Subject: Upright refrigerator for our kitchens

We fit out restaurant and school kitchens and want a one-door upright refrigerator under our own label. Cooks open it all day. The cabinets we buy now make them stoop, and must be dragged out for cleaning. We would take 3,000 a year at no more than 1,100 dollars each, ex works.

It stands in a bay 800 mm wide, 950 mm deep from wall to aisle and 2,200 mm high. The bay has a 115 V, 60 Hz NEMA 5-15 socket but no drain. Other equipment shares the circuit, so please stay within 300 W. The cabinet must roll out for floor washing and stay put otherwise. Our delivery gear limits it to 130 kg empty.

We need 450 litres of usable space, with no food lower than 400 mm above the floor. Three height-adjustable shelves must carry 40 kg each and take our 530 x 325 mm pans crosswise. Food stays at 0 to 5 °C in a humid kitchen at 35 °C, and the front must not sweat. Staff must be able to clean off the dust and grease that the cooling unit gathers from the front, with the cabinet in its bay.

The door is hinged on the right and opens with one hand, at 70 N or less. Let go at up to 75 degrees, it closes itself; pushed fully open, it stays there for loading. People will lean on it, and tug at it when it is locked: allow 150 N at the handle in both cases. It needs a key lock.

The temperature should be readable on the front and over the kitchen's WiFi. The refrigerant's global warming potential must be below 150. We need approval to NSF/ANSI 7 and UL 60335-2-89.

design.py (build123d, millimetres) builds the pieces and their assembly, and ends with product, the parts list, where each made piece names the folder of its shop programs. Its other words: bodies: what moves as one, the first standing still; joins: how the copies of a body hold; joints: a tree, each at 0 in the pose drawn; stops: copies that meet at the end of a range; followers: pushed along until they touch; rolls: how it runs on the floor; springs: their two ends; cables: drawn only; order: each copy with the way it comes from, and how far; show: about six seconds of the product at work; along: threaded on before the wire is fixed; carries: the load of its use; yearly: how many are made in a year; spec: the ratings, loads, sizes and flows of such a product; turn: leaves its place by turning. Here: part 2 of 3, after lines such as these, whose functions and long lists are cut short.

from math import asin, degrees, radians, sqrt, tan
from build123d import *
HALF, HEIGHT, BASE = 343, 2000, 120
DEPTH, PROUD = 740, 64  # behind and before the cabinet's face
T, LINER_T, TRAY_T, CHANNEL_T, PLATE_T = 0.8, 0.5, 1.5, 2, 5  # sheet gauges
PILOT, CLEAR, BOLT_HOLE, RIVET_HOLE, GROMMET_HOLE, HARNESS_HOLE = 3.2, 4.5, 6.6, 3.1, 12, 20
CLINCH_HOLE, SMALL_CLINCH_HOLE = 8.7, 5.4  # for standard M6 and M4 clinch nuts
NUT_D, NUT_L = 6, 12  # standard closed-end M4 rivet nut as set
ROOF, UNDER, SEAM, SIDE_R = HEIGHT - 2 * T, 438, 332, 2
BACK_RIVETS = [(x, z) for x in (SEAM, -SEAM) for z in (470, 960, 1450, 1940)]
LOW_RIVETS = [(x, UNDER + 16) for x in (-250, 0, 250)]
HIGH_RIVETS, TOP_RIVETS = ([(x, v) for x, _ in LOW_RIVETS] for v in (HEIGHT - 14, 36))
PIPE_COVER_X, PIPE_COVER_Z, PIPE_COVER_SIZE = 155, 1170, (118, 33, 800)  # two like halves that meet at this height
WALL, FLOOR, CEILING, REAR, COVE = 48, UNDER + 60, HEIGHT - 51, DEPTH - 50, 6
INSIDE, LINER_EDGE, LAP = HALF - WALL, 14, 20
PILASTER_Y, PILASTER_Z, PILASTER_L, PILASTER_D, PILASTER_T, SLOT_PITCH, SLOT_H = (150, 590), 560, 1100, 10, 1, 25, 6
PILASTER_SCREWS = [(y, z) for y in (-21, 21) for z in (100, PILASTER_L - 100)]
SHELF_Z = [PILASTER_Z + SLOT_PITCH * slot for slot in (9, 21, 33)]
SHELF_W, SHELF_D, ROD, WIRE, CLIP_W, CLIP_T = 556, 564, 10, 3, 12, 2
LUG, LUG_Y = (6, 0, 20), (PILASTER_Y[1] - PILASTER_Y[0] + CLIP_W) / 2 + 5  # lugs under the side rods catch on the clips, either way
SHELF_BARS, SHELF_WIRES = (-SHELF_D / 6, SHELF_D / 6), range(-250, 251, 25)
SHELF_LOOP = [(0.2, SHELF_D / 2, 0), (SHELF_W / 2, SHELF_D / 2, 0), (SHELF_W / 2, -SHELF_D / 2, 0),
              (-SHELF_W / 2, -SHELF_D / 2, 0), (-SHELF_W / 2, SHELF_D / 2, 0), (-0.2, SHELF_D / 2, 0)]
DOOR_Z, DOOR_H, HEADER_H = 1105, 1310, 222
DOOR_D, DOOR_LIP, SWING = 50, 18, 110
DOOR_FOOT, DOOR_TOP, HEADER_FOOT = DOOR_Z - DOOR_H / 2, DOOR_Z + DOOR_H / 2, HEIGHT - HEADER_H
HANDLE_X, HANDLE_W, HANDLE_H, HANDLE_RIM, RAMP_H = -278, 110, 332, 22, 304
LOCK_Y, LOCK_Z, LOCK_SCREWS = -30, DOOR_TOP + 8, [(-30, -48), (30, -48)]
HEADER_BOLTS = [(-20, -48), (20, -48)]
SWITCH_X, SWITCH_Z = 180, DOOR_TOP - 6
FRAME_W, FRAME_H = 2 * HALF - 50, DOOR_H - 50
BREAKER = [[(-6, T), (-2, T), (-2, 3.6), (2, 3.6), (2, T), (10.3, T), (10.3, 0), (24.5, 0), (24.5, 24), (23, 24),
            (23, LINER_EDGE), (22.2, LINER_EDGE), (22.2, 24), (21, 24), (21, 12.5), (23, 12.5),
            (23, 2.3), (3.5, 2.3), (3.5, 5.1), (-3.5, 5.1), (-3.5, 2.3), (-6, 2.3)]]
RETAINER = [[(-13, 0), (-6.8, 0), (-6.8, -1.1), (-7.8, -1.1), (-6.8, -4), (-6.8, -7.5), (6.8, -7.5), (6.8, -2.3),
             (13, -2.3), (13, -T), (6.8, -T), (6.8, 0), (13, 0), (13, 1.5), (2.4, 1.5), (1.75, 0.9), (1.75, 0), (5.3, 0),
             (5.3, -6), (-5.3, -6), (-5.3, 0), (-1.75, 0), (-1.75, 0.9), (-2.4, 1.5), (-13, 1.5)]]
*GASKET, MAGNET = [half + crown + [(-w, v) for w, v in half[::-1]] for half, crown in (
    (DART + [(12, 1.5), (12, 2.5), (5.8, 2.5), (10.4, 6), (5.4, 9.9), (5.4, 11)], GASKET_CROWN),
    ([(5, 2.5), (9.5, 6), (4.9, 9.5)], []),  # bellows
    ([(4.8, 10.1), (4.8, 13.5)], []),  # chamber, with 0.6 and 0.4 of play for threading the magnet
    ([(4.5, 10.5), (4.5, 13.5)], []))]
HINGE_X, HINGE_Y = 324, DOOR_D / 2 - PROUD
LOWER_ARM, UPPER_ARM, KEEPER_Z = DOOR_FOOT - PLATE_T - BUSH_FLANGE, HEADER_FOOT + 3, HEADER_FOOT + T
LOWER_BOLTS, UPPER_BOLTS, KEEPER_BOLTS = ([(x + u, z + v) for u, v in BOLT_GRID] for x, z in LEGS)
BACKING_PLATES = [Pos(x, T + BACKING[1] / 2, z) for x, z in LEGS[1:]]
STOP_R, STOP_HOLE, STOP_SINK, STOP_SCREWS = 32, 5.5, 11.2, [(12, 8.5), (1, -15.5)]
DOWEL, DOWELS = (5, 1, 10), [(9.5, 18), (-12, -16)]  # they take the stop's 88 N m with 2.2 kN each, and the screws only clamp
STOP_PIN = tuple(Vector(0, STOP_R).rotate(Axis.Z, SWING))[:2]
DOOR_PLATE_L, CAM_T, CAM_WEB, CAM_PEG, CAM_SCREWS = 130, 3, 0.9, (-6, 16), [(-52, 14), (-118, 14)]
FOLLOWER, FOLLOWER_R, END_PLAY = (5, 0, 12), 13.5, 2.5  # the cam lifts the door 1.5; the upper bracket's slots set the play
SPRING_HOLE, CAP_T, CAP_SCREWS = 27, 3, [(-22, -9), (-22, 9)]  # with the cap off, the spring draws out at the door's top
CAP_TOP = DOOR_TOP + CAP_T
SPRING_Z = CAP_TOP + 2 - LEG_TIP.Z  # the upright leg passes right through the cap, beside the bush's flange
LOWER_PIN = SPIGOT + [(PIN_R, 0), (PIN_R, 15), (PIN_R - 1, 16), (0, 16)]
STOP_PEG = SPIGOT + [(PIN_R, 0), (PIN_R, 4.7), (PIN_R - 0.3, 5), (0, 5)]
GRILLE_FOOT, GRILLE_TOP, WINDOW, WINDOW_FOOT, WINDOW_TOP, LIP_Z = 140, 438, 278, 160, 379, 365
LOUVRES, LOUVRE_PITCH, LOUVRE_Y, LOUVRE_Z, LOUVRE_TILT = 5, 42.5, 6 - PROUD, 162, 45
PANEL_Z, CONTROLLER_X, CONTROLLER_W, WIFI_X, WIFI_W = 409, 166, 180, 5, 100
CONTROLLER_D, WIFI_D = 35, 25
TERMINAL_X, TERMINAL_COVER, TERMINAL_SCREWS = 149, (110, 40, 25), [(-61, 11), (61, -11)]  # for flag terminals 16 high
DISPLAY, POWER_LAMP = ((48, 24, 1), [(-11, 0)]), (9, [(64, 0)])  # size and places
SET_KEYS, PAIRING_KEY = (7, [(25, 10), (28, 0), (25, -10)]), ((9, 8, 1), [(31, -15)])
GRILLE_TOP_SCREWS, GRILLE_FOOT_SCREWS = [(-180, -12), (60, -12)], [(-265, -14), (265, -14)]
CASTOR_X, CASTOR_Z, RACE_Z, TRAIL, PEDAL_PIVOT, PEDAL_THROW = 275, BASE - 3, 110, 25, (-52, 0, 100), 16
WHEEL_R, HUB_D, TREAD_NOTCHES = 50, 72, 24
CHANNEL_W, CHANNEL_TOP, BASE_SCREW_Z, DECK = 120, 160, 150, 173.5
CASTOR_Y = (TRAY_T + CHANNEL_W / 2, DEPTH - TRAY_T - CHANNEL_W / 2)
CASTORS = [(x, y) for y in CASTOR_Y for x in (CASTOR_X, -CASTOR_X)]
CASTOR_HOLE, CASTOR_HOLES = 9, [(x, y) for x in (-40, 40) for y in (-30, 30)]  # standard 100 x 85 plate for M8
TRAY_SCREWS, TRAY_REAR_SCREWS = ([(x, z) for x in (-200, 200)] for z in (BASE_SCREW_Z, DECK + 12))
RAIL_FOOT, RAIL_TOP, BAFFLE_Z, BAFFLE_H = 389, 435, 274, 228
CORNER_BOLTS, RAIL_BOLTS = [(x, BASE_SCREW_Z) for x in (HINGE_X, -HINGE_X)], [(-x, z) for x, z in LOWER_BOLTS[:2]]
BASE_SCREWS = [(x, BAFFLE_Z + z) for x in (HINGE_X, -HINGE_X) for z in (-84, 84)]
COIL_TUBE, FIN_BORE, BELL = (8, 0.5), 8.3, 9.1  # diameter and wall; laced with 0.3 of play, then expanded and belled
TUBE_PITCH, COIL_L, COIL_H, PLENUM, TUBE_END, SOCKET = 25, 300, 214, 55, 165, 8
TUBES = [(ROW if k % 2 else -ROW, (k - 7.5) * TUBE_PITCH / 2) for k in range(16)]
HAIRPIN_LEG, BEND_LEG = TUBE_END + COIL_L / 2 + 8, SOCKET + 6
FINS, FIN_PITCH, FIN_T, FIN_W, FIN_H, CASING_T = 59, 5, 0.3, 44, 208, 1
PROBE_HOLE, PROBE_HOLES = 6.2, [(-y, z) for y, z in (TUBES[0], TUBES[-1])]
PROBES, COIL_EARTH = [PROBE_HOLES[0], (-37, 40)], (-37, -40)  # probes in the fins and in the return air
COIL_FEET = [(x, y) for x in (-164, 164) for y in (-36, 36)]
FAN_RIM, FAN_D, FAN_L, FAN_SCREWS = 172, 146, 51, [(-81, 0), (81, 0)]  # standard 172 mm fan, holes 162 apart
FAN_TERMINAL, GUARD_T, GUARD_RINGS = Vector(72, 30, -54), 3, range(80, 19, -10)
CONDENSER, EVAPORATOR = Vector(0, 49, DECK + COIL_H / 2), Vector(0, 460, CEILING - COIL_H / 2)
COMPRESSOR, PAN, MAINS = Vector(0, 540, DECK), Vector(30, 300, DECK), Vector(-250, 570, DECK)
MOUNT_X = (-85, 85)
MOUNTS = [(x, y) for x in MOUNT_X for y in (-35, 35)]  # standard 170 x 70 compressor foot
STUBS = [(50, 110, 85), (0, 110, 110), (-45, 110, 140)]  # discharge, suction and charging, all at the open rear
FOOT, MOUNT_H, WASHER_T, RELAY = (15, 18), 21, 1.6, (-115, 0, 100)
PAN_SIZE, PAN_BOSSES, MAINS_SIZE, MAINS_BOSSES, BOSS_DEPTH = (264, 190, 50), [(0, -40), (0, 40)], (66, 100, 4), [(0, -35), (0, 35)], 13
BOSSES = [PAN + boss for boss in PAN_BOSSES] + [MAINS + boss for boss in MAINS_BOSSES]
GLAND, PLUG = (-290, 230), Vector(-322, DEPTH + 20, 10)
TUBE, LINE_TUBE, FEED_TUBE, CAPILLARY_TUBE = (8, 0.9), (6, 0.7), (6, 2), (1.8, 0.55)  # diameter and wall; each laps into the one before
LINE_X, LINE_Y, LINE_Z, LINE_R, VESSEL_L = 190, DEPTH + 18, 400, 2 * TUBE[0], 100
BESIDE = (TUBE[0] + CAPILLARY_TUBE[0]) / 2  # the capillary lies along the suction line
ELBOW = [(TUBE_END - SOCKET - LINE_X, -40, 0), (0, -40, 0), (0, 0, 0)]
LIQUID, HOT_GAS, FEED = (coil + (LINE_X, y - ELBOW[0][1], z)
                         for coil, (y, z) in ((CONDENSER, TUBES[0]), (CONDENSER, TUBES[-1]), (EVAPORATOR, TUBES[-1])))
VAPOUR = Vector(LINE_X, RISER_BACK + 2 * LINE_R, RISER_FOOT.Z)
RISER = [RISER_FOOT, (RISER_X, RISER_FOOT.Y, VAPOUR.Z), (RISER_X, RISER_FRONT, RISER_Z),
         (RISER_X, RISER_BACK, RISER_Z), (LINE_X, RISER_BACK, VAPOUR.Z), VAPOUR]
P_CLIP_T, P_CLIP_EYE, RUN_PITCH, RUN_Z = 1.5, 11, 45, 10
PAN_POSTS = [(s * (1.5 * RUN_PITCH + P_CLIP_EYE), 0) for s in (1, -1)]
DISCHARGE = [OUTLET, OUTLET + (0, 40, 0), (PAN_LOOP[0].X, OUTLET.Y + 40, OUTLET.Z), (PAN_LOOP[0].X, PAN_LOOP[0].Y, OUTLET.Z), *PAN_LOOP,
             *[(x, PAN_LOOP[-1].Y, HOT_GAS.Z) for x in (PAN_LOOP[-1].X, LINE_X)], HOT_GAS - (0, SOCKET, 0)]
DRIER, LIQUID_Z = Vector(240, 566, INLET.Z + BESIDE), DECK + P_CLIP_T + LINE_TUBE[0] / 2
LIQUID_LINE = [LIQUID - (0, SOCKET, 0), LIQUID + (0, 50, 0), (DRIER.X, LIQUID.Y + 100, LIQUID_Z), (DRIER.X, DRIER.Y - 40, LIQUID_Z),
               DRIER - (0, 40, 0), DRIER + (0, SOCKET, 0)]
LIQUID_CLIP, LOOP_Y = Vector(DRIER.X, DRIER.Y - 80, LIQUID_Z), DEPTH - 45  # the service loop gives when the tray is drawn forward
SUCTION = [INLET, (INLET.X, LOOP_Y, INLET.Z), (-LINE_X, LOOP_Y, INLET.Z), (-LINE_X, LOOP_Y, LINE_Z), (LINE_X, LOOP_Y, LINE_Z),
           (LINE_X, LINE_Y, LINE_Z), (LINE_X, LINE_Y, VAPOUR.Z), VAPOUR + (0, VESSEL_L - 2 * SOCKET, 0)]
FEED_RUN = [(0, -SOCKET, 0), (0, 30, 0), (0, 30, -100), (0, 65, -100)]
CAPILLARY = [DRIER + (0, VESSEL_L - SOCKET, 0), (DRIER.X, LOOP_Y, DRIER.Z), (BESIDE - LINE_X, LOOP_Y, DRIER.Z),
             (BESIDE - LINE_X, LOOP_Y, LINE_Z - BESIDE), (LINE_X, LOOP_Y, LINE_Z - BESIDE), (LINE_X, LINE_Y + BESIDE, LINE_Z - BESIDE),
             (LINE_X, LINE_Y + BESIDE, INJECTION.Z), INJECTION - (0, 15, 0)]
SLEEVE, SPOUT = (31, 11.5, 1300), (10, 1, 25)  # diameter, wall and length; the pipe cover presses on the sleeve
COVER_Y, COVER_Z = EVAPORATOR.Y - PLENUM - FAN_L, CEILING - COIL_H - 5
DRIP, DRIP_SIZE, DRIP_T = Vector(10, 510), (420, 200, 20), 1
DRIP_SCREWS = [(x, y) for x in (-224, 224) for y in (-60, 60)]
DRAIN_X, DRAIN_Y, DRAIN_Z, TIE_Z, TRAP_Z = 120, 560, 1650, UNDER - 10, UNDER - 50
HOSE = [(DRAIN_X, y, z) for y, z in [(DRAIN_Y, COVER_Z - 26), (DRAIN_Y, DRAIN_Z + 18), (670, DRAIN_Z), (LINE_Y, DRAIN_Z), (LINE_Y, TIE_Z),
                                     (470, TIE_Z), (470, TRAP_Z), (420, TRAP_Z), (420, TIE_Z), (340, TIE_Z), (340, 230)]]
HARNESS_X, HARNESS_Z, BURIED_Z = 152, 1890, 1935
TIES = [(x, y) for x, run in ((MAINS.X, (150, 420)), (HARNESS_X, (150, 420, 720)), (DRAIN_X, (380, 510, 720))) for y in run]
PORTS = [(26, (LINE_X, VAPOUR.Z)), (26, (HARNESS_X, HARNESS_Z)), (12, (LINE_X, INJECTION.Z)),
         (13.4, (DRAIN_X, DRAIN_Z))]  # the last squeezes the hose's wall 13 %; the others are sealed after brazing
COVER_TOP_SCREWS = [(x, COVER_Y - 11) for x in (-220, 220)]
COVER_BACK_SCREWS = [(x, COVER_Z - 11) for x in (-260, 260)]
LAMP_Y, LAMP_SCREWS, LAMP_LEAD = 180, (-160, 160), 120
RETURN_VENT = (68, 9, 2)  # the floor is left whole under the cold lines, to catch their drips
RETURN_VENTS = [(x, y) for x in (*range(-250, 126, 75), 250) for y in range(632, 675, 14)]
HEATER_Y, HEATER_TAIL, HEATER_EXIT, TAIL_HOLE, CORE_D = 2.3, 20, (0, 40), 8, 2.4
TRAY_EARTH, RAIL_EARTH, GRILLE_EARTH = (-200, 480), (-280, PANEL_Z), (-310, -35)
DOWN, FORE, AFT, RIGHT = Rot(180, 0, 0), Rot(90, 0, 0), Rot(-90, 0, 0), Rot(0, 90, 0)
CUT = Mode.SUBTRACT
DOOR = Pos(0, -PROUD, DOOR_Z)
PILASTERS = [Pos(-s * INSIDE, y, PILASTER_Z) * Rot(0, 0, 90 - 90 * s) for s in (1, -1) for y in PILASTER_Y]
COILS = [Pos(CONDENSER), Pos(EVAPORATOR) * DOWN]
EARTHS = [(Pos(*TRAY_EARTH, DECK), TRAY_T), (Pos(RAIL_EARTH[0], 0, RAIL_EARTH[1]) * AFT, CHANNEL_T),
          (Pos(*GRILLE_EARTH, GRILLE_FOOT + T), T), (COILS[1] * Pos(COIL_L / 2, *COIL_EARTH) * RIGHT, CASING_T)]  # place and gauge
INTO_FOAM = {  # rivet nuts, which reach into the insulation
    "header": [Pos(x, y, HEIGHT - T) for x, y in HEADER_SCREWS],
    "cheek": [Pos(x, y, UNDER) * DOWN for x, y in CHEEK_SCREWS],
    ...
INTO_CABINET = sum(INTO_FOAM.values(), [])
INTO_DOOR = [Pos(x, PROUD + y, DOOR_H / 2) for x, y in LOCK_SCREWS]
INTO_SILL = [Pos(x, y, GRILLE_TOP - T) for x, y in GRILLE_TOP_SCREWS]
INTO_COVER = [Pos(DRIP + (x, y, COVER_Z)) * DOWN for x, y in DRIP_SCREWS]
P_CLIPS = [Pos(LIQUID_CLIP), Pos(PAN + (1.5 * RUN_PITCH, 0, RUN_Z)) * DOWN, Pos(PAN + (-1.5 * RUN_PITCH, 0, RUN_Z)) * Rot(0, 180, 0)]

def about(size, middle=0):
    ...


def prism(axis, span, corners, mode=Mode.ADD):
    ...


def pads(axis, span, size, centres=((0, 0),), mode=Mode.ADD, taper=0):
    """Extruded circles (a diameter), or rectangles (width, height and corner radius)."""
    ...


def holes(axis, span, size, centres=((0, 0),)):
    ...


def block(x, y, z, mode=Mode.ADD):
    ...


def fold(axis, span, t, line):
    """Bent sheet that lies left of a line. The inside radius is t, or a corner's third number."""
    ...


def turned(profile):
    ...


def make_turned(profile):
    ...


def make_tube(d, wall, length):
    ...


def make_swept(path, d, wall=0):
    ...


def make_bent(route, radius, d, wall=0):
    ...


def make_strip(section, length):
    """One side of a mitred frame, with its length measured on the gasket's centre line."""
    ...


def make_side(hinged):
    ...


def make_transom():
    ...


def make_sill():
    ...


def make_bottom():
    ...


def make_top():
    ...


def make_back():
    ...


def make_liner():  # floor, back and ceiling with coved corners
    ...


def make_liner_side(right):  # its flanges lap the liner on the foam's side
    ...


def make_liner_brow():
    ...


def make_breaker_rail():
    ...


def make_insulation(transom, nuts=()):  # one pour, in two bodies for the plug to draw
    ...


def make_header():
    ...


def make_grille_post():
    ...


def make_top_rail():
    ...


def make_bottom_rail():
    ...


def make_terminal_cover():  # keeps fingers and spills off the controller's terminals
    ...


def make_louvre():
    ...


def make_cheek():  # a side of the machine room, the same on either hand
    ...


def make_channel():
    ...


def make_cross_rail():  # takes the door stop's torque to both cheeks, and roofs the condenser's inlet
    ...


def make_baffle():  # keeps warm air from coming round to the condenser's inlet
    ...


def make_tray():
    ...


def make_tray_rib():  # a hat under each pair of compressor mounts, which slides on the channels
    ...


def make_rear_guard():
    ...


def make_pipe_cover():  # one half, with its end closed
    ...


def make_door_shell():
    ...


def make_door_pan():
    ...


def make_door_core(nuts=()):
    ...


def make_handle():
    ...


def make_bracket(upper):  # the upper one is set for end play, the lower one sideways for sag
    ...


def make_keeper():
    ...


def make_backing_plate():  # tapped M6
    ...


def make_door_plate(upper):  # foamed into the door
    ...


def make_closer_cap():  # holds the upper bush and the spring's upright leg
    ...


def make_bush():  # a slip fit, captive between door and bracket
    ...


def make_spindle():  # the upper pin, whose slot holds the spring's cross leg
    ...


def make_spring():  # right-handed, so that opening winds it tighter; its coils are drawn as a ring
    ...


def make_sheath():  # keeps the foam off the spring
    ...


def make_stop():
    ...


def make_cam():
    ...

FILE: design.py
# Shelving
def make_pilaster():
    crown = PILASTER_D - PILASTER_T
    with BuildPart() as p:
        fold("z", (0, PILASTER_L), PILASTER_T, [(0, 28), (0, 11), (crown, 11), (crown, -11), (0, -11), (0, -28)])
        holes("x", (0, PILASTER_D), (13, SLOT_H, 0.5), [(0, z + SLOT_H / 2) for z in range(SLOT_PITCH, PILASTER_L, SLOT_PITCH)])
        holes("x", (0, PILASTER_T), CLEAR, PILASTER_SCREWS)
    return p.part

def make_clip():  # hooked into one slot and swung down until its strut bears in the next
    hook, tip, heel = -PILASTER_T - CLIP_T, Vector(22, 0), Vector(0, SLOT_H - SLOT_PITCH)
    with BuildPart() as p:
        fold("y", about(CLIP_W), CLIP_T, [(hook, 12), (hook, 0), tuple(tip), tuple(tip + (heel - tip) * 1.15)])
    return p.part


# Cooling
def make_fin():  # its collars grip the tubes and set the pitch; the radius at their roots is left off
    with BuildPart() as p:
        pads("x", (0, FIN_T), (FIN_W, FIN_H, 1))
        pads("x", (0, FIN_PITCH), FIN_BORE + 2 * FIN_T, TUBES)
        holes("x", (0, FIN_PITCH), FIN_BORE, TUBES)
        holes("x", (0, FIN_T), PROBE_HOLE, PROBE_HOLES)
    return p.part


def make_u_bend(leg):
    r = TUBE_PITCH / 2
    with BuildLine() as path:
        Line((0, -r), (-leg, -r))
        JernArc((-leg, -r), (-1, 0), r, -180)
        Line((-leg, r), (0, r))
    return make_swept(path.wire(), *COIL_TUBE)


def make_hairpin():  # as expanded into the fins and belled for the return bends; its wall thins as it grows
    (d, wall), root = COIL_TUBE, 2 - HAIRPIN_LEG
    outside = [(d / 2, root), (FIN_BORE / 2, root + 2), (FIN_BORE / 2, -SOCKET - 3), (BELL / 2, -SOCKET), (BELL / 2, 0)]
    leg = make_turned(outside + [(sqrt(r ** 2 - (d - wall) * wall), z) for r, z in outside[::-1]])
    with BuildPart() as p:
        with Locations((root, 0)):
            add(make_u_bend(root + HAIRPIN_LEG))
        with Locations(*[Pos(0, y) * RIGHT for y in about(TUBE_PITCH)]):
            add(leg)
    return p.part


def make_coil_casing():  # end plates, feet and fan shroud in one
    x, z = COIL_L / 2, COIL_H / 2
    with BuildPart() as p:
        fold("y", (-48, PLENUM - 2.5), CASING_T, [(x - CASING_T, 0), (x - CASING_T, -z), (x + 24, -z)])
        mirror(about=Plane.YZ)
        fold("z", about(COIL_H - 5), CASING_T, [(x, -48), (x, PLENUM), (-x, PLENUM), (-x, -48)])
        fold("x", about(COIL_L - 5), CASING_T, [(FIN_W / 2, -z), (PLENUM, -z), (PLENUM, z), (FIN_W / 2, z)])
        holes("x", (-x, x), FIN_BORE, TUBES)
        holes("x", (0, x), PROBE_HOLE, PROBES)
        holes("x", (0, x), CLEAR, [COIL_EARTH])
        holes("y", (0, PLENUM), FAN_D)
        holes("y", (0, PLENUM), SMALL_CLINCH_HOLE, FAN_SCREWS)
        holes("z", (-z, CASING_T - z), CLEAR, COIL_FEET)
    return p.part


def make_evaporator_cover():
    face, floor = (COVER_Y, COVER_Y + T), (COVER_Z, COVER_Z + T)
    with BuildPart() as p:
        fold("x", about(2 * INSIDE - 5), T,
             [(REAR, COVER_Z - LAP), (REAR, floor[1]), (face[1], floor[1]), (face[1], CEILING), (COVER_Y - LAP, CEILING)])
        holes("y", face, FAN_RIM + 4, [(0, EVAPORATOR.Z)])
        holes("z", floor, (DRIP_SIZE[0] - 10, DRIP_SIZE[1] - 10, 20), [DRIP])
        holes("z", floor, NUT_D, [DRIP + screw for screw in DRIP_SCREWS])
        holes("z", floor, RETURN_VENT, RETURN_VENTS)
        holes("z", (CEILING - T, CEILING), CLEAR, COVER_TOP_SCREWS)
        holes("y", (REAR - T, REAR), CLEAR, COVER_BACK_SCREWS)
    return p.part


def drip_form(inset):
    """All that lies above the drip tray's underside (inset 0) or its upper side (inset by its thickness)."""
    length, width, depth = DRIP_SIZE
    with BuildPart() as p:
        pads("z", (inset - depth, 0), (length - 2 * inset, width - 2 * inset, 30 - inset))
        fillet(p.edges().group_by(Axis.Z)[0], 6 - inset)
        block(about(length + 120), about(width + 120), (inset - DRIP_T, 30))
        fillet(p.faces().filter_by(Plane.XY).sort_by(Axis.Z)[1].inner_wires()[0].edges(), 5 + inset)
    return p.part


def make_drip_tray():
    with BuildPart() as p:
        add(drip_form(0))
        add(drip_form(DRIP_T), mode=CUT)
        pads("z", (-DRIP_SIZE[2], 0), (DRIP_SIZE[0] + 44, DRIP_SIZE[1] + 30, 40), mode=Mode.INTERSECT)
        holes("z", (-DRIP_T, 0), CLEAR, DRIP_SCREWS)
        holes("z", (-DRIP_SIZE[2], 0), SPOUT[0], [Vector(DRAIN_X, DRAIN_Y) - DRIP])
    return p.part


def make_condensate_pan():
    (length, width, depth), post = PAN_SIZE, RUN_Z + LINE_TUBE[0] / 2
    with BuildPart() as p:
        for wall, mode in ((0, Mode.ADD), (2, CUT)):
            with BuildPart(mode=mode) as basin:
                with BuildSketch(Plane.XY.offset(depth)):
                    RectangleRounded(length - 2 * wall, width - 2 * wall, 18 - wall)
                extrude(amount=wall - depth)
                draft(basin.faces().filter_by(Plane.XY, reverse=True), Plane.XY.offset(depth), -3)
                fillet(basin.edges().group_by(Axis.Z)[0], 5 - wall)
        pads("z", (2, BOSS_DEPTH + 2), 9, PAN_BOSSES, taper=1)
        pads("z", (2, post), 9, PAN_POSTS, taper=1)  # for the clips of the hot loop
        fillet(p.edges().filter_by_position(Axis.Z, 1, 3).filter_by(lambda edge: edge.is_closed), 0.8)
        pads("z", (0, BOSS_DEPTH), PILOT + 0.2, PAN_BOSSES, CUT, taper=0.6)
        pads("z", (2.5, post), PILOT, PAN_POSTS, CUT, taper=-0.6)
    return p.part


# Bought parts
def make_screw(d=4.2, length=9.5, head=3.4):
    return make_turned([(0, -length), (d / 2, -length), (d / 2, 0), (4, 0), (4, head / 2), (2.5, head), (0, head)])


def make_rivet():  # a blind rivet drawn solid
    head = [(1.5, 0), (2.6, 0), (2.1, 1), (1.2, 1.6), (0, 1.8)]
    return make_turned([(r, -2 * T - z) for r, z in head[::-1]] + head)


def make_rivet_nut():  # its flush head and its bulge are left off
    return make_turned([(0, -NUT_L), (NUT_D / 2, -NUT_L), (NUT_D / 2, 0), (2.4, 0), (2.4, -3), (2, -3), (2, 1 - NUT_L), (0, 1 - NUT_L)])


def make_hexagon(flats, height, bore=0, shank=None, collar=0):
    with BuildPart() as p:
        with BuildSketch():
            RegularPolygon(flats / 2, 6, major_radius=False)
        extrude(amount=height)
        if shank:
            pads("z", (-shank[1], 0), shank[0])
        if collar:
            pads("z", (0, collar), 0.88 * flats)
        if bore:
            Hole(bore / 2)
    return p.part


def make_stepped(bore, *steps):
    """Round steps (diameter, from, to) with a bore through them."""
    with BuildPart() as p:
        for d, *span in steps:
            pads("z", span, d)
        if bore:
            Hole(bore / 2)
    return p.part


def make_grommet(hole, sheet):
    return make_stepped(hole - 5, (hole + 4, -1.5, 0), (hole, 0, sheet), (hole + 4, sheet, sheet + 1.5))


def make_tie():
    with BuildPart() as p:
        pads("z", (7.5, UNDER - TIE_Z), (19, 19, 2))
        pads("y", about(3.6), 16.4)
        holes("y", about(3.6), 14)
    return p.part


def make_p_clip():  # band and lining in one
    r = LINE_TUBE[0] / 2
    with BuildPart() as p:
        pads("y", about(12), 2 * (r + P_CLIP_T))
        block((0, P_CLIP_EYE + 6), about(12), (-r - P_CLIP_T, -r))
        holes("y", about(12), 2 * r)
        holes("z", (-r - P_CLIP_T, -r), CLEAR, [(P_CLIP_EYE, 0)])
    return p.part

def make_mains_box():
    with BuildPart() as p:
        pads("z", (0, 45), MAINS_SIZE)
        pads("z", (45, 55), 14)  # the fuse's cap
        holes("z", (0, BOSS_DEPTH), PILOT, MAINS_BOSSES)
    return p.part


def make_castor_plate():
    with BuildPart() as p:
        pads("z", (CASTOR_Z, BASE), (100, 85, 8))
        holes("z", (CASTOR_Z, BASE), CASTOR_HOLE, CASTOR_HOLES)
        turned([(0, RACE_Z), (27, RACE_Z), (29, RACE_Z + 3), (26, CASTOR_Z), (0, CASTOR_Z)])
    return p.part

def make_castor_fork():
    with BuildPart() as p:
        prism("y", (-21, 21), [(20, RACE_Z), (20, 92), (-9, 62, 20), (-15, 38, 9), (-39, 38, 11), (-41, 82, 14),
                               (-60, 94, 4), (-60, 108), (-45, RACE_Z)])
        pads("z", (60, 106), 12, [(6 - TRAIL, y) for y in (-17, 17)])  # a rib is pressed into each leg
        block((-70, 30), (-18, 18), (30, 106), CUT)
        block((-70, -40), (-18, 18), (30, BASE), CUT)
        turned([(0, 102), (27, 102), (30, 106), (29, RACE_Z), (0, RACE_Z)])
        pads("y", (-21, 21), 10, [(-TRAIL, WHEEL_R)])
        with Locations(Pos(-TRAIL, -21, WHEEL_R) * FORE, Pos(-TRAIL, 21, WHEEL_R) * AFT):
            add(make_hexagon(13, 5))
    return p.part


def make_castor_hub():
    with BuildPart() as p:
        pads("y", (-15, 15), HUB_D)
        pads("y", (-17.7, 17.7), 60)  # thread guards
        holes("y", (-18, 18), 10.2)
    return p.part


def make_castor_tyre():
    with BuildPart() as p:
        pads("y", (-15, 15), 2 * WHEEL_R)
        fillet(p.edges().filter_by(GeomType.CIRCLE), 6)
        holes("y", (-15, 15), HUB_D)
        for shoulder in ((-15, -4), (4, 15)):
            holes("y", shoulder, 4, [place.position for place in PolarLocations(WHEEL_R + 0.5, TREAD_NOTCHES)])
    return p.part


def make_castor_pedal():
    with BuildPart() as p:
        prism("y", (-17.8, 17.8), [(-43, 109), (-72, 110), (-79, 106), (-85, 108), (-100, 101), (-99, 99), (-85, 104),
                                   (-81, 98), (-60, 90, 1), (-44, 101)])
    return p.part


def make_lock_body():
    with BuildPart() as p:
        prism("y", (-30, -6), [(-40, -8), (40, -8), (40, -5), (14, -5, 4), (6, 2), (-6, 2), (-14, -5, 4), (-40, -5)])
        pads("y", (-31, -1.2), 14)
        holes("y", (-31, 0), 10.2)
        holes("z", (-8, 0), CLEAR, [(x, y - LOCK_Y) for x, y in LOCK_SCREWS])
    return p.part


def make_lock_plug():
    with BuildPart() as p:
        pads("y", (-32, 0), 10)
        pads("y", (-33, -31.2), 13)
        pads("y", (-1, 1), (27, 10, 4), [(8.5, 0)])  # the cam
        block((-3.5, 3.5), (-33, -20), (-0.8, 0.8), CUT)
    return p.part


def panel_case(width, depth, radius):
    """A bezel, and a case that snaps into the grille."""
    pads("y", (-3, 0), (width, 50, radius))
    pads("y", (0, depth), (width - 10, 40, 1))
    prism("x", (-20, 20), [(T, -20.7), (6, -20), (6, 20), (T, 20.7)])


def make_controller():
    with BuildPart() as p:
        panel_case(CONTROLLER_W, CONTROLLER_D, 1)
        holes("y", (-3, -2), *DISPLAY)
        holes("y", (-3, -2), *POWER_LAMP)
        pads("y", (-4.5, -3), *SET_KEYS)
        holes("y", (CONTROLLER_D - 9, CONTROLLER_D), PILOT, [(TERMINAL_X - CONTROLLER_X + x, -z) for x, z in TERMINAL_SCREWS])
    return p.part


def make_lens(size, centres):
    with BuildPart() as p:
        pads("y", (-3, -2), size, centres)
    return p.part


def make_wifi_module():
    with BuildPart() as p:
        panel_case(WIFI_W, WIFI_D, 3)
        holes("y", (-3, -1), *PAIRING_KEY)
    return p.part


def make_switch_body():
    with BuildPart() as p:
        pads("y", (-2, 0), (26, 13, 1))
        pads("y", (0, 25), (22, 10, 0.5))
        prism("z", (-3, 3), [(-11.6, T), (11.6, T), (11, 5), (-11, 5)])
        holes("y", (-2, 20), 6.2)
    return p.part


def make_lamp():
    with BuildPart() as p:
        pads("z", (-16, 0), (300, 32, 8))
        fillet(p.edges().group_by(Axis.Z)[0], 6)
        pads("z", (-2, 0), (336, 20, 6))
        holes("z", (-2, 0), CLEAR, [(x, 0) for x in LAMP_SCREWS])
        holes("z", (-8, 0), 22, [(LAMP_LEAD, 0)])  # terminal room
    return p.part


def make_fan_frame():
    with BuildPart() as p:
        pads("y", (0, FAN_L), FAN_D + 5)
        for flange in ((0, 5), (FAN_L - 5, FAN_L)):
            pads("y", flange, FAN_RIM)
        pads("y", (0, FAN_L), 9, FAN_SCREWS)
        pads("x", (40, FAN_TERMINAL.X), (24, 16, 2), [(FAN_TERMINAL.Y, FAN_TERMINAL.Z)])
        holes("y", (0, FAN_L), FAN_D)
        holes("y", (0, FAN_L), CLEAR, FAN_SCREWS)
        for size in ((6, FAN_D + 4, 1), (FAN_D + 4, 6, 1), 66):
            pads("y", (FAN_L - 5, FAN_L), size)
        pads("y", (10, FAN_L), 40)  # stator
    return p.part


def make_fan_rotor():  # it draws through the coil and blows out over the struts
    with BuildPart() as p:
        with Locations(*[Rot(0, 72 * k, 0) * Pos(48, 24, 0) * Rot(-35, 0, 0) for k in range(5)]):
            Box(50, 1.5, 52)
        pads("y", (0, FAN_L), FAN_D - 4, mode=Mode.INTERSECT)
        pads("y", (5, FAN_L - 5.2), 66)
        holes("y", (9.8, FAN_L), 40.2)
    return p.part


def make_fan_guard():
    with BuildPart() as p:
        with BuildSketch():
            for r in GUARD_RINGS:
                Circle(r)
                Circle(r - 2.5, mode=CUT)
            for angle in (0, 60, 120):
                Rectangle(157, 3, rotation=angle)
            with Locations(*FAN_SCREWS):
                Circle(6)
        extrude(amount=GUARD_T)
        holes("z", (0, GUARD_T), CLEAR, FAN_SCREWS)
    return p.part


def make_compressor():
    with BuildPart() as p:
        pads("z", (FOOT[1], 180), (160, 140, 65))
        fillet(p.edges().group_by(Axis.Z)[-1], 55)
        fillet(p.edges().group_by(Axis.Z)[0], 35)
        pads("z", FOOT, (200, 100, 15))
        holes("z", FOOT, 16, MOUNTS)
        pads("x", (RELAY[0], -70), (44, 60, 6), [(0, RELAY[2])])  # start relay and overload protector
        for (x, y, z), line in zip(STUBS, (LINE_TUBE, TUBE, LINE_TUBE)):
            pads("y", (0, y), line[0] + 2, [(x, z)])
        for (x, y, z), line in zip(STUBS, (LINE_TUBE, TUBE)):  # brazing sockets; the charging stub is pinched shut
            holes("y", (40, y), line[0] + 0.2, [(x, z)])
    return p.part


def make_vessel(d, inlet, outlet):
    """A spun copper shell with a brazing socket at each end."""
    inside = [(inlet / 2 + 0.1, 0), (inlet / 2 + 0.1, SOCKET), (d / 2 - 1, 20), (d / 2 - 1, VESSEL_L - 20),
              (outlet / 2 + 0.1, VESSEL_L - SOCKET), (outlet / 2 + 0.1, VESSEL_L)]
    return make_turned(inside + [(r + 1, z) for r, z in inside[::-1]])


def make_heater():
    half = [(1.6, HEATER_TAIL, -FRAME_H / 2), (1.6, 0, -FRAME_H / 2), (FRAME_W / 2, 0, -FRAME_H / 2), (FRAME_W / 2, 0, FRAME_H / 2)]
    return make_bent(half + [(-x, y, z) for x, y, z in half[::-1]], 2.5, 3)


def make_plug():  # NEMA 5-15P
    with BuildPart() as p:
        pads("x", (0, 35), (26, 20, 6))
        pads("x", (-16, 0), (1.5, 6.35, 0.2), [(-6.35, -5), (6.35, -5)])
        pads("x", (-19, 0), 4.8, [(0, 6.9)])
    return p.part


if __name__ == "__main__":
    door_back, opening = Pos(0, DOOR_D - PROUD, DOOR_Z), Pos(0, 0, DOOR_Z)
    hinge, panel = Pos(HINGE_X, HINGE_Y), Pos(CONTROLLER_X, -PROUD, PANEL_Z)
    stiles = [Rot(0, a, 0) * Pos(-FRAME_W / 2, 0) for a in (0, 180)]
    rails = [Rot(0, a, 0) * Pos(-FRAME_H / 2, 0) for a in (270, 90)]
    guards = [c * Pos(0, PLENUM + FAN_L) * AFT for c in COILS]
    shelves = [Pos(0, sum(PILASTER_Y) / 2, z + CLIP_T + ROD / 2) for z in SHELF_Z]
    castor_holes = [Pos(x + u, y + v) for x, y in CASTORS for u, v in CASTOR_HOLES]
    wheels = [Pos(x - TRAIL, y, WHEEL_R) for x, y in CASTORS]
    mounts = [Pos(COMPRESSOR + mount) for mount in MOUNTS]
    hands = [Pos(0, DEPTH / 2) * Rot(0, 0, a) for a in (0, 180)]
    corners = [hand * Pos(x, -DEPTH / 2, z) * FORE for hand in hands for x, z in CORNER_BOLTS]
    on_rail = [Pos(x, -CHANNEL_T, z) * FORE for x, z in RAIL_BOLTS + LOWER_BOLTS]
    fins = [Pos((k - FINS / 2) * FIN_PITCH, 0) for k in range(FINS)]
    pairs = [Pos(TUBE_END, 0, (a[1] + b[1]) / 2) for a, b in zip(TUBES, TUBES[1:])]
    hairpins = [pair * Rot(30, 0, 0) for pair in pairs[::2]]
    return_bends = [pair * Pos(-SOCKET, 0) * Rot(-30, 0, 180) for pair in pairs[1::2]]
    bars = [Pos((ROD - SHELF_W) / 2, y) * RIGHT for y in SHELF_BARS]
    wires = [Pos(x, -(SHELF_D + ROD) / 2, (ROD + WIRE) / 2) * AFT for x in SHELF_WIRES]
    lugs = [Pos((ROD + SHELF_W) / 2 * s, y, -(ROD + LUG[0]) / 2) * Rot(0, -90 * s, 0) for s in (1, -1) for y in (-LUG_Y, LUG_Y)]
    ports = [Pos(x, DEPTH + T, z) * FORE for _, (x, z) in PORTS]
    terminals = Pos(TERMINAL_X, CONTROLLER_D - PROUD, PANEL_Z) * AFT
    screw, machine_screw, button_screw, rivet = make_screw(), make_screw(4, 10, 3.1), make_screw(4, 8, 2.2), make_rivet()
    small_bolt, small_nut = make_hexagon(7, 2.8, shank=(4, 8)), make_stepped(4, (7.9, 0, 2), (SMALL_CLINCH_HOLE, -0.9, 0))
    clinch_nut, grommet = make_stepped(6, (11, 0, 4), (CLINCH_HOLE, -0.9, 0)), make_grommet(GROMMET_HOLE, T)
    casing, fin, hairpin, return_bend = make_coil_casing(), make_fin(), make_hairpin(), make_u_bend(BEND_LEG)
    elbow, sunk_screw = make_bent(ELBOW, LINE_R, *TUBE), make_turned([(0, -12), (2.5, -12), (2.5, -3.1), (5.6, 0), (0, 0)])

    def copies(piece, places, lift=0):
        return [place * Pos(0, 0, lift) * piece for place in places]

    assembly = Compound(children=[
        Location() * make_side(True),  # Right side-1
        Location() * make_side(False),  # Left side-1
        Location() * make_transom(),  # Transom-1
        Location() * make_sill(),  # Sill-1
        Location() * make_bottom(),  # Bottom-1
        Location() * make_top(),  # Top-1
        Pos(0, DEPTH) * make_back(),  # Back-1
        *[Pos(x, 0, z) * FORE * rivet for x, z in LOW_RIVETS],  # Sill rivet
        *[Pos(x, DEPTH + T, z) * AFT * rivet for x, z in BACK_RIVETS + LOW_RIVETS + HIGH_RIVETS],  # Back rivet
        *[Pos(x, y, HEIGHT - T) * rivet for x, y in TOP_RIVETS],  # Top rivet
        *copies(make_backing_plate(), BACKING_PLATES),  # Backing plate
        Location() * make_liner(),  # Liner-1
        Location() * make_liner_side(True),  # Right liner side-1
        Location() * make_liner_side(False),  # Left liner side-1
        Location() * make_liner_brow(),  # Liner brow-1
        *copies(make_strip(BREAKER, FRAME_H), opening * stiles),  # Breaker stile
        *copies(make_breaker_rail(), opening * rails),  # Breaker rail
        Pos(0, HEATER_Y, DOOR_Z) * make_heater(),  # Anti-sweat wire-1
        Location() * make_insulation(False, INTO_CABINET),  # Cabinet foam-1
        Location() * make_insulation(True),  # Transom foam-1
        *copies(make_rivet_nut(), INTO_CABINET + DOOR * INTO_DOOR + INTO_SILL + INTO_COVER),  # Rivet nut
        Pos(*HEATER_EXIT, UNDER) * grommet,  # Grommet-1
        Pos(LAMP_LEAD, LAMP_Y, CEILING) * grommet,  # Grommet-2
        Pos(HARNESS_X, DEPTH, BURIED_Z) * AFT * grommet,  # Grommet-3
        Pos(0, LAMP_Y, CEILING) * make_lamp(),  # Lamp-1
        *copies(machine_screw, INTO_FOAM["lamp"], 2),  # Lamp screw
        Pos(SWITCH_X, 0, SWITCH_Z) * make_switch_body(),  # Door switch-1
        Pos(SWITCH_X, DOOR_D - PROUD, SWITCH_Z) * AFT * make_tube(6, 0, 26),  # Switch plunger-1

        Pos(0, -PROUD, HEADER_FOOT + HEADER_H / 2) * make_header(),  # Header-1
        *copies(machine_screw, INTO_FOAM["header"], T),  # Header screw
        *[Pos(x, y, HEADER_FOOT) * DOWN * small_bolt for x, y in HEADER_BOLTS],  # Header bolt
        Pos(0, 0, KEEPER_Z) * make_keeper(),  # Keeper-1

        *copies(make_cheek(), hands),  # Cheek
        *copies(machine_screw, INTO_FOAM["cheek"], TRAY_T),  # Cheek screw
        *copies(make_channel(), [hand * Pos(0, CASTOR_Y[0] - DEPTH / 2) for hand in hands]),  # Channel
        Location() * make_cross_rail(),  # Cross rail-1
        *copies(make_hexagon(10, 4, shank=(6, 10)), corners + on_rail[:2]),  # Base bolt
        *copies(clinch_nut, [place * DOWN for place in corners + on_rail[:4]], TRAY_T + CHANNEL_T),  # Base nut
        *copies(clinch_nut, [place * DOWN for place in on_rail[4:]], CHANNEL_T),  # Rail nut
        Pos(HARNESS_X, 0, PANEL_Z) * FORE * make_grommet(HARNESS_HOLE, CHANNEL_T),  # Harness grommet-1
        *copies(make_baffle(), [Pos(0, 0, BAFFLE_Z) * Rot(0, a, 0) for a in (0, 180)]),  # Baffle
        *[Pos(x, -T, z) * FORE * screw for x, z in BASE_SCREWS],  # Baffle screw
        Pos(0, DEPTH) * make_rear_guard(),  # Rear guard-1
        *[Pos(x, DEPTH + T, z) * AFT * screw for x, z in BASE_SCREWS + TRAY_REAR_SCREWS],  # Rear guard screw
        *copies(make_pipe_cover(), [Pos(PIPE_COVER_X, DEPTH + T, PIPE_COVER_Z) * Rot(0, a, 0) for a in (0, 180)]),  # Pipe cover
        *copies(machine_screw, INTO_FOAM["pipe cover"], T),  # Pipe cover screw
        *copies(make_castor_plate(), [Pos(x, y) for x, y in CASTORS]),  # Castor plate
        *copies(make_castor_fork(), [Pos(x, y) for x, y in CASTORS]),  # Castor fork
        *copies(make_castor_pedal(), [Pos(x, y) for x, y in CASTORS[:2]]),  # Brake pedal
        *copies(make_castor_hub(), wheels),  # Castor hub
        *copies(make_castor_tyre(), wheels),  # Castor tyre
        *copies(make_hexagon(13, 5.3, shank=(8, 20)), [place * DOWN for place in castor_holes], -CASTOR_Z),  # Castor bolt
        *copies(make_hexagon(13, 6.8, bore=8, collar=9.2), castor_holes, BASE + TRAY_T + CHANNEL_T),  # Castor nut

        *copies(make_grille_post(), [Pos(0, -PROUD, (GRILLE_TOP + GRILLE_FOOT) / 2) * Rot(0, a, 0) for a in (0, 180)]),  # Grille post
        Pos(0, -PROUD) * make_top_rail(),  # Top rail-1
        Pos(0, -PROUD, GRILLE_FOOT) * make_bottom_rail(),  # Bottom rail-1
        *copies(make_louvre(), [Pos(0, LOUVRE_Y, LOUVRE_Z + k * LOUVRE_PITCH) * Rot(LOUVRE_TILT, 0, 0) for k in range(LOUVRES)]),  # Louvre
        *copies(small_bolt, INTO_SILL, T),  # Top rail screw
        *[Pos(x, y, GRILLE_FOOT) * DOWN * small_bolt for x, y in GRILLE_FOOT_SCREWS],  # Bottom rail screw
        panel * make_controller(),  # Controller-1
        panel * make_lens(*DISPLAY),  # Display-1
        panel * make_lens(*POWER_LAMP),  # Power lamp-1
        terminals * make_terminal_cover(),  # Terminal cover-1
        *[terminals * Pos(x, y, 2) * screw for x, y in TERMINAL_SCREWS],  # Terminal screw
        Pos(WIFI_X, -PROUD, PANEL_Z) * make_wifi_module(),  # WiFi module-1

        Location() * make_tray(),  # Machine tray-1
        *copies(make_tray_rib(), [Pos(COMPRESSOR.X + x, DEPTH / 2, DECK - TRAY_T) for x in MOUNT_X]),  # Tray rib
        *[Pos(x, y, GRILLE_FOOT + T + TRAY_T) * small_nut for x, y in GRILLE_FOOT_SCREWS],  # Ledge nut
        *[Pos(x, 0, z) * FORE * screw for x, z in TRAY_SCREWS],  # Tray screw
        Pos(COMPRESSOR) * make_compressor(),  # Compressor-1

        *copies(make_stepped(6.4, (28, 0, FOOT[0]), (16, *FOOT), (22, FOOT[1], MOUNT_H)), mounts),  # Compressor mount
        *copies(make_tube(6, 0, 35), mounts, -TRAY_T),  # Mount stud
        *copies(make_stepped(6.4, (18, 0, WASHER_T)), mounts, MOUNT_H),  # Mount washer
        *copies(make_hexagon(10, 5.2, bore=6, collar=7), mounts, MOUNT_H + WASHER_T),  # Mount nut
        Pos(PAN) * make_condensate_pan(),  # Condensate pan-1
        Pos(MAINS) * make_mains_box(),  # Mains box-1
        *copies(make_screw(4.2, 13), [Pos(boss) * DOWN for boss in BOSSES], TRAY_T),  # Boss screw

        COILS[0] * casing,  # Coil casing-1
        *copies(fin, COILS[0] * fins),  # Condenser fin
        *copies(hairpin, COILS[0] * hairpins),  # Hairpin
        *copies(return_bend, COILS[0] * return_bends),  # Return bend
        *[Pos(end) * elbow for end in (LIQUID, HOT_GAS)],  # Coil elbow
        *[Pos(x, CONDENSER.Y + y, DECK + CASING_T) * screw for x, y in COIL_FEET],  # Condenser screw
        COILS[1] * casing,  # Evaporator casing-1
        *copies(fin, COILS[1] * fins),  # Evaporator fin
        *copies(hairpin, COILS[1] * hairpins),  # Evaporator hairpin
        *copies(return_bend, COILS[1] * return_bends),  # Evaporator bend
        Pos(FEED) * elbow,  # Evaporator elbow-1
        Location() * make_bent(RISER, LINE_R, *TUBE),  # Suction riser-1
        *copies(machine_screw, INTO_FOAM["coil"], CASING_T),  # Evaporator screw
        *copies(make_fan_frame(), [c * Pos(0, PLENUM) for c in COILS]),  # Fan
        *copies(make_fan_rotor(), [c * Pos(0, PLENUM) for c in COILS]),  # Fan rotor
        *copies(make_fan_guard(), guards),  # Fan guard
        *copies(make_hexagon(7, 2.8, shank=(4, 60)), [g * Pos(x, y) for g in guards for x, y in FAN_SCREWS], GUARD_T),  # Fan screw
        *copies(small_nut, [g * Pos(x, y) * DOWN for g in guards for x, y in FAN_SCREWS], FAN_L + CASING_T),  # Fan nut
        Location() * make_bent(DISCHARGE, LINE_R, *LINE_TUBE),  # Discharge line-1
        Location() * make_bent(LIQUID_LINE, LINE_R, *LINE_TUBE),  # Liquid line-1
        *copies(make_p_clip(), P_CLIPS),  # Line clip
        Pos(LIQUID_CLIP + (P_CLIP_EYE, 0, -LINE_TUBE[0] / 2)) * screw,  # Line clip screw-1
        *[Pos(PAN + (x, y, RUN_Z + LINE_TUBE[0] / 2 + P_CLIP_T)) * screw for x, y in PAN_POSTS],  # Line clip screw
        Pos(DRIER) * AFT * make_vessel(19, LINE_TUBE[0], CAPILLARY_TUBE[0]),  # Drier-1
        Location() * make_bent(CAPILLARY, LINE_R + BESIDE, *CAPILLARY_TUBE),  # Capillary-1
        Pos(FEED) * make_bent(FEED_RUN, LINE_R, *FEED_TUBE),  # Feed tube-1
        Pos(VAPOUR - (0, SOCKET, 0)) * AFT * make_vessel(25, TUBE[0], TUBE[0]),  # Accumulator-1
        Location() * make_bent(SUCTION, LINE_R, *TUBE),  # Suction line-1
        Pos(LINE_X, LINE_Y, LINE_Z + 30) * make_tube(*SLEEVE),  # Line sleeve-1
        *copies(make_stepped(TUBE[0], (PORTS[0][0], 0, DEPTH + T - REAR)), ports[:2]),  # Port seal
        ports[2] * make_stepped(CAPILLARY_TUBE[0], (PORTS[2][0], 0, DEPTH + T - REAR)),  # Capillary seal-1

        Location() * make_evaporator_cover(),  # Evaporator cover-1
        *copies(machine_screw, INTO_FOAM["cover"], T),  # Cover screw
        Pos(DRIP.X, DRIP.Y, COVER_Z) * make_drip_tray(),  # Drip tray-1
        *copies(machine_screw, INTO_COVER, DRIP_T),  # Drip tray screw
        Pos(DRAIN_X, DRAIN_Y, COVER_Z - DRIP_SIZE[2] + DRIP_T) * DOWN * make_tube(*SPOUT),  # Spout-1
        Location() * make_bent(HOSE, 17, 14, 2.25),  # Drain hose-1
        Pos(DRAIN_X, DRAIN_Y, COVER_Z - 38) * make_tube(15.6, 0.8, 8),  # Hose clip-1
        *copies(make_tie(), [Pos(x, y, TIE_Z) for x, y in TIES]),  # Cable tie
        *copies(make_stepped(0, (6, -30, 6), (6.8, -2.2, -1.1)), [COILS[1] * Pos(COIL_L / 2, y, z) * RIGHT for y, z in PROBES]),  # Probe
        *[place * DOWN * Pos(0, 0, gauge) * machine_screw for place, gauge in EARTHS],  # Earth screw
        *copies(make_stepped(4.3, (10, 0, 1)), [place for place, _ in EARTHS]),  # Earth terminal
        *copies(make_hexagon(7, 3.2, bore=4, collar=5), [place for place, _ in EARTHS], 1),  # Earth nut
        Pos(GLAND[0], DEPTH + T, GLAND[1]) * AFT * make_stepped(9, (16, -8, 0), (21, 0, 25)),  # Gland-1
        Pos(GLAND[0], DEPTH, GLAND[1]) * FORE * make_hexagon(24, 8, bore=16),  # Gland nut-1
        Pos(PLUG) * make_plug(),  # Plug-1

        *copies(make_pilaster(), PILASTERS),  # Pilaster
        *copies(machine_screw, INTO_FOAM["pilaster"], PILASTER_T),  # Pilaster screw
        *copies(make_clip(), [place * Pos(PILASTER_D, 0, z - PILASTER_Z) for place in PILASTERS for z in SHELF_Z]),  # Shelf clip
        *copies(make_bent(SHELF_LOOP, 2 * ROD, ROD), shelves),  # Shelf frame
        *copies(make_tube(ROD, 0, SHELF_W - ROD), [s * bar for s in shelves for bar in bars]),  # Shelf bar
        *copies(make_tube(WIRE, 0, SHELF_D + ROD), [s * wire for s in shelves for wire in wires]),  # Shelf wire
        *copies(make_tube(*LUG), [s * lug for s in shelves for lug in lugs]),  # Shelf lug

        DOOR * make_door_shell(),  # Door shell-1
        DOOR * make_door_core(INTO_DOOR),  # Door foam-1
        door_back * make_door_pan(),  # Door pan-1
        DOOR * Pos(HANDLE_X, 0) * make_handle(),  # Handle-1
        *copies(make_strip(RETAINER, FRAME_H), door_back * stiles),  # Retainer stile
        *copies(make_strip(RETAINER, FRAME_W), door_back * rails),  # Retainer rail
        *copies(make_strip(GASKET, FRAME_H), door_back * stiles),  # Gasket stile
        *copies(make_strip(GASKET, FRAME_W), door_back * rails),  # Gasket rail
        *copies(make_strip([MAGNET], FRAME_H), door_back * stiles),  # Long magnet
        *copies(make_strip([MAGNET], FRAME_W), door_back * rails),  # Short magnet
        hinge * Pos(0, 0, DOOR_FOOT + T) * make_door_plate(False),  # Door plate-1
        hinge * Pos(0, 0, DOOR_TOP - T - PLATE_T) * make_door_plate(True),  # Closer plate-1
        hinge * Pos(0, 0, DOOR_TOP) * make_closer_cap(),  # Closer cap-1
        *[hinge * Pos(x, y, CAP_TOP) * button_screw for x, y in CAP_SCREWS],  # Cap screw
        *copies(make_bush(), hinge * [Pos(0, 0, DOOR_FOOT - PLATE_T) * DOWN, Pos(0, 0, CAP_TOP)]),  # Bush
        hinge * Pos(0, 0, DOOR_FOOT) * make_stop(),  # Door stop-1
        *[hinge * Pos(x, y, DOOR_FOOT - PLATE_T) * DOWN * sunk_screw for x, y in STOP_SCREWS],  # Stop screw
        *copies(make_tube(*DOWEL), [hinge * Pos(x, y, DOOR_FOOT - PLATE_T) for x, y in DOWELS]),  # Stop dowel
        hinge * Pos(0, 0, DOOR_FOOT) * make_cam(),  # Hold-open cam-1
        *[hinge * Pos(x, y, DOOR_FOOT - CAM_T) * DOWN * button_screw for x, y in CAM_SCREWS],  # Cam screw
        hinge * Pos(0, 0, SPRING_Z) * make_spring(),  # Closer spring-1
        hinge * Pos(0, 0, SPRING_Z) * make_sheath(),  # Sheath-1
        hinge * Pos(0, 0, UPPER_ARM) * make_bracket(True),  # Upper bracket-1
        hinge * Pos(0, 0, UPPER_ARM) * DOWN * make_spindle(),  # Upper pin-1
        *copies(make_hexagon(10, 4, shank=(6, 12)), [Pos(x, -PLATE_T, z) * FORE for x, z in UPPER_BOLTS + KEEPER_BOLTS]),  # Upper bolt
        hinge * Pos(0, 0, LOWER_ARM) * make_bracket(False),  # Lower bracket-1
        hinge * Pos(0, 0, LOWER_ARM) * make_turned(LOWER_PIN),  # Lower pin-1
        hinge * Pos(*STOP_PIN, LOWER_ARM) * make_turned(STOP_PEG),  # Stop pin-1
        hinge * Pos(0, 0, LOWER_ARM + FOLLOWER[0] / 2) * Rot(0, 0, SWING) * Pos(0, FOLLOWER_R) * AFT * make_tube(*FOLLOWER),  # Cam follower-1
        *copies(make_hexagon(10, 4, shank=(6, 14)), on_rail[2:], PLATE_T),  # Lower bolt
        Pos(0, LOCK_Y, LOCK_Z) * make_lock_body(),  # Lock body-1
        Pos(0, LOCK_Y, LOCK_Z) * make_lock_plug(),  # Lock plug-1
        *copies(machine_screw, DOOR * INTO_DOOR, 3),  # Lock screw
    ])


def each(name, last, first=1):
    return [f"{name}-{k}" for k in range(first, last + 1)]


def made(material, finish, *names, **more):
    return {name: {"folder": name.lower().replace(" ", "_").replace("-", "_"), "material": material, "finish": finish, **more}
            for name in names}


def bought(what, *names, **more):
    return {name: {"bought": what, **more} for name in names}


def join(how, base, *others):
    return [[other, base, how] for other in others]


def put(names, *moves, **more):
    """A step of assembly; the moves lead from the place outward."""
    return {"put": [names] if isinstance(names, str) else names, **({"path": moves} if moves else {}), **more}


def group(name, *steps):
    return {"group": name, "steps": steps}


def dx(d): return d, 0, 0
def dy(d): return 0, d, 0
def dz(d): return 0, 0, d


def hinged(name, on, at, axis, **more):
    return {"name": name, "type": "hinge", "on": on, "moves": name, "at": at, "axis": axis, **more}


def rivet_nuts(sheet):
    return [f"Rivet nut-{k}" for k, host in enumerate(NUT_HOSTS, 1) if host == sheet]


def earthed(k, way, *aside):
    """A screw of its own goes through the sheet, and takes a ring terminal and a lock nut."""
    return [put(f"Earth screw-{k}", -Vector(way), *aside), put(f"Earth terminal-{k}", way, *aside), put(f"Earth nut-{k}", way, *aside)]


def castor_steps(k):
    return [put([f"Castor {part}-{k}" for part in ("plate", "fork", "hub", "tyre")] + [f"Brake pedal-{k}"] * (k < 3), dz(-30)),
            put(each("Castor bolt", 4 * k, 4 * k - 3), dz(-140)),
            put(each("Castor nut", 4 * k, 4 * k - 3), dz(60), dx(100 * (-1) ** k), dy(760))]


def coil_steps(k, *lines):
    """Fins are stacked on their collars, cased and laced; the tubes are expanded and brazed, and the fan is screwed on."""
    s, (casing, fins, hairpins, bends, elbows) = (-1) ** k, COIL_PIECES[k]
    return [*[put(fin, dx(1)) for fin in fins],
            group(f"casing {k + 1}", put(casing), put(each("Fan nut", 2 * k + 2, 2 * k + 1), dy(-120 * s))), put(f"@casing {k + 1}", dy(90 * s)),
            put(hairpins, dx(-360)), put(bends, dx(40)), put(elbows, dx(50)), *[put(line, dy(60)) for line in lines],
            put([f"Fan-{k + 1}", f"Fan rotor-{k + 1}"], dy(120 * s)), put(f"Fan guard-{k + 1}", dy(120 * s)),
            put(each("Fan screw", 2 * k + 2, 2 * k + 1), dy(150 * s))]


def coil_joins(casing, fins, hairpins, bends, elbows):  # every hairpin is expanded into every fin
    return [*join("crimp", hairpins[3], *fins), *join("crimp", *casing, *hairpins),
            *[[bend, hairpins[k + end], "solder"] for k, bend in enumerate(bends) for end in (0, 1)],
            [elbows[0], hairpins[0], "solder"], [elbows[1], hairpins[-1], "solder"]]


def shelf(k):
    counts = {"Shelf bar": len(SHELF_BARS), "Shelf wire": len(SHELF_WIRES), "Shelf lug": 4}
    return f"Shelf frame-{k + 1}", *[each(name, n * (k + 1), n * k + 1) for name, n in counts.items()]


def cable(d, colour, *route):
    """A cable along the corners of a route, each of them rounded."""
    points, through = [Vector(p) for p in route], []
    for a, b in zip(points, points[1:]):
        way, ease = (b - a).normalized(), min(12, (b - a).length / 3)
        through += [["cabinet", a + way * ease * (a != points[0]), way], ["cabinet", b - way * ease * (b != points[-1]), way]]
    return {"d": d, "finish": f"{colour} plastic", "through": through}


def leads(terminal, *route):
    """Both cores of a circuit, from a pair of the controller's flag terminals."""
    x, first = TERMINAL_X - 50 + 10 * terminal, Vector(route[0])
    route = [(x, CONTROLLER_D - PROUD, PANEL_Z), (x, first.Y, PANEL_Z), *route]
    return [cable(CORE_D, colour, *[Vector(p) + (s, s, s) for p in route]) for colour, s in (("black", -0.9), ("white", 0.9))]

# Wiring
# The cores of a bundle share one line, and the slack that lets the grille be laid aside is left off
FRONT = [(HARNESS_X, -12, PANEL_Z), (HARNESS_X, HEATER_EXIT[1], PANEL_Z)]
LEFT = [(MAINS.X, HEATER_EXIT[1], PANEL_Z), (MAINS.X, 120, TIE_Z)]
SUPPLY = [(MAINS.X, TRAY_EARTH[1], TIE_Z), (MAINS.X, TRAY_EARTH[1], DECK + 22), MAINS + (0, -MAINS_SIZE[1] / 2, 22)]
TRUNK = FRONT + [(HARNESS_X, 120, TIE_Z), (HARNESS_X, LINE_Y, TIE_Z)]

INWARD = [(HARNESS_X, LINE_Y, HARNESS_Z), (HARNESS_X, 585, HARNESS_Z), (240, 585, HARNESS_Z)]
BURIED = TRUNK + [(HARNESS_X, LINE_Y, BURIED_Z), (HARNESS_X, REAR + 25, BURIED_Z), (HARNESS_X, REAR + 25, CEILING + 25)]
CORD_END, STARTER = MAINS + (0, MAINS_SIZE[1] / 2, 22), COMPRESSOR + RELAY
FAN_ENDS = [(coil * Pos(FAN_TERMINAL + dy(PLENUM))).position for coil in COILS]
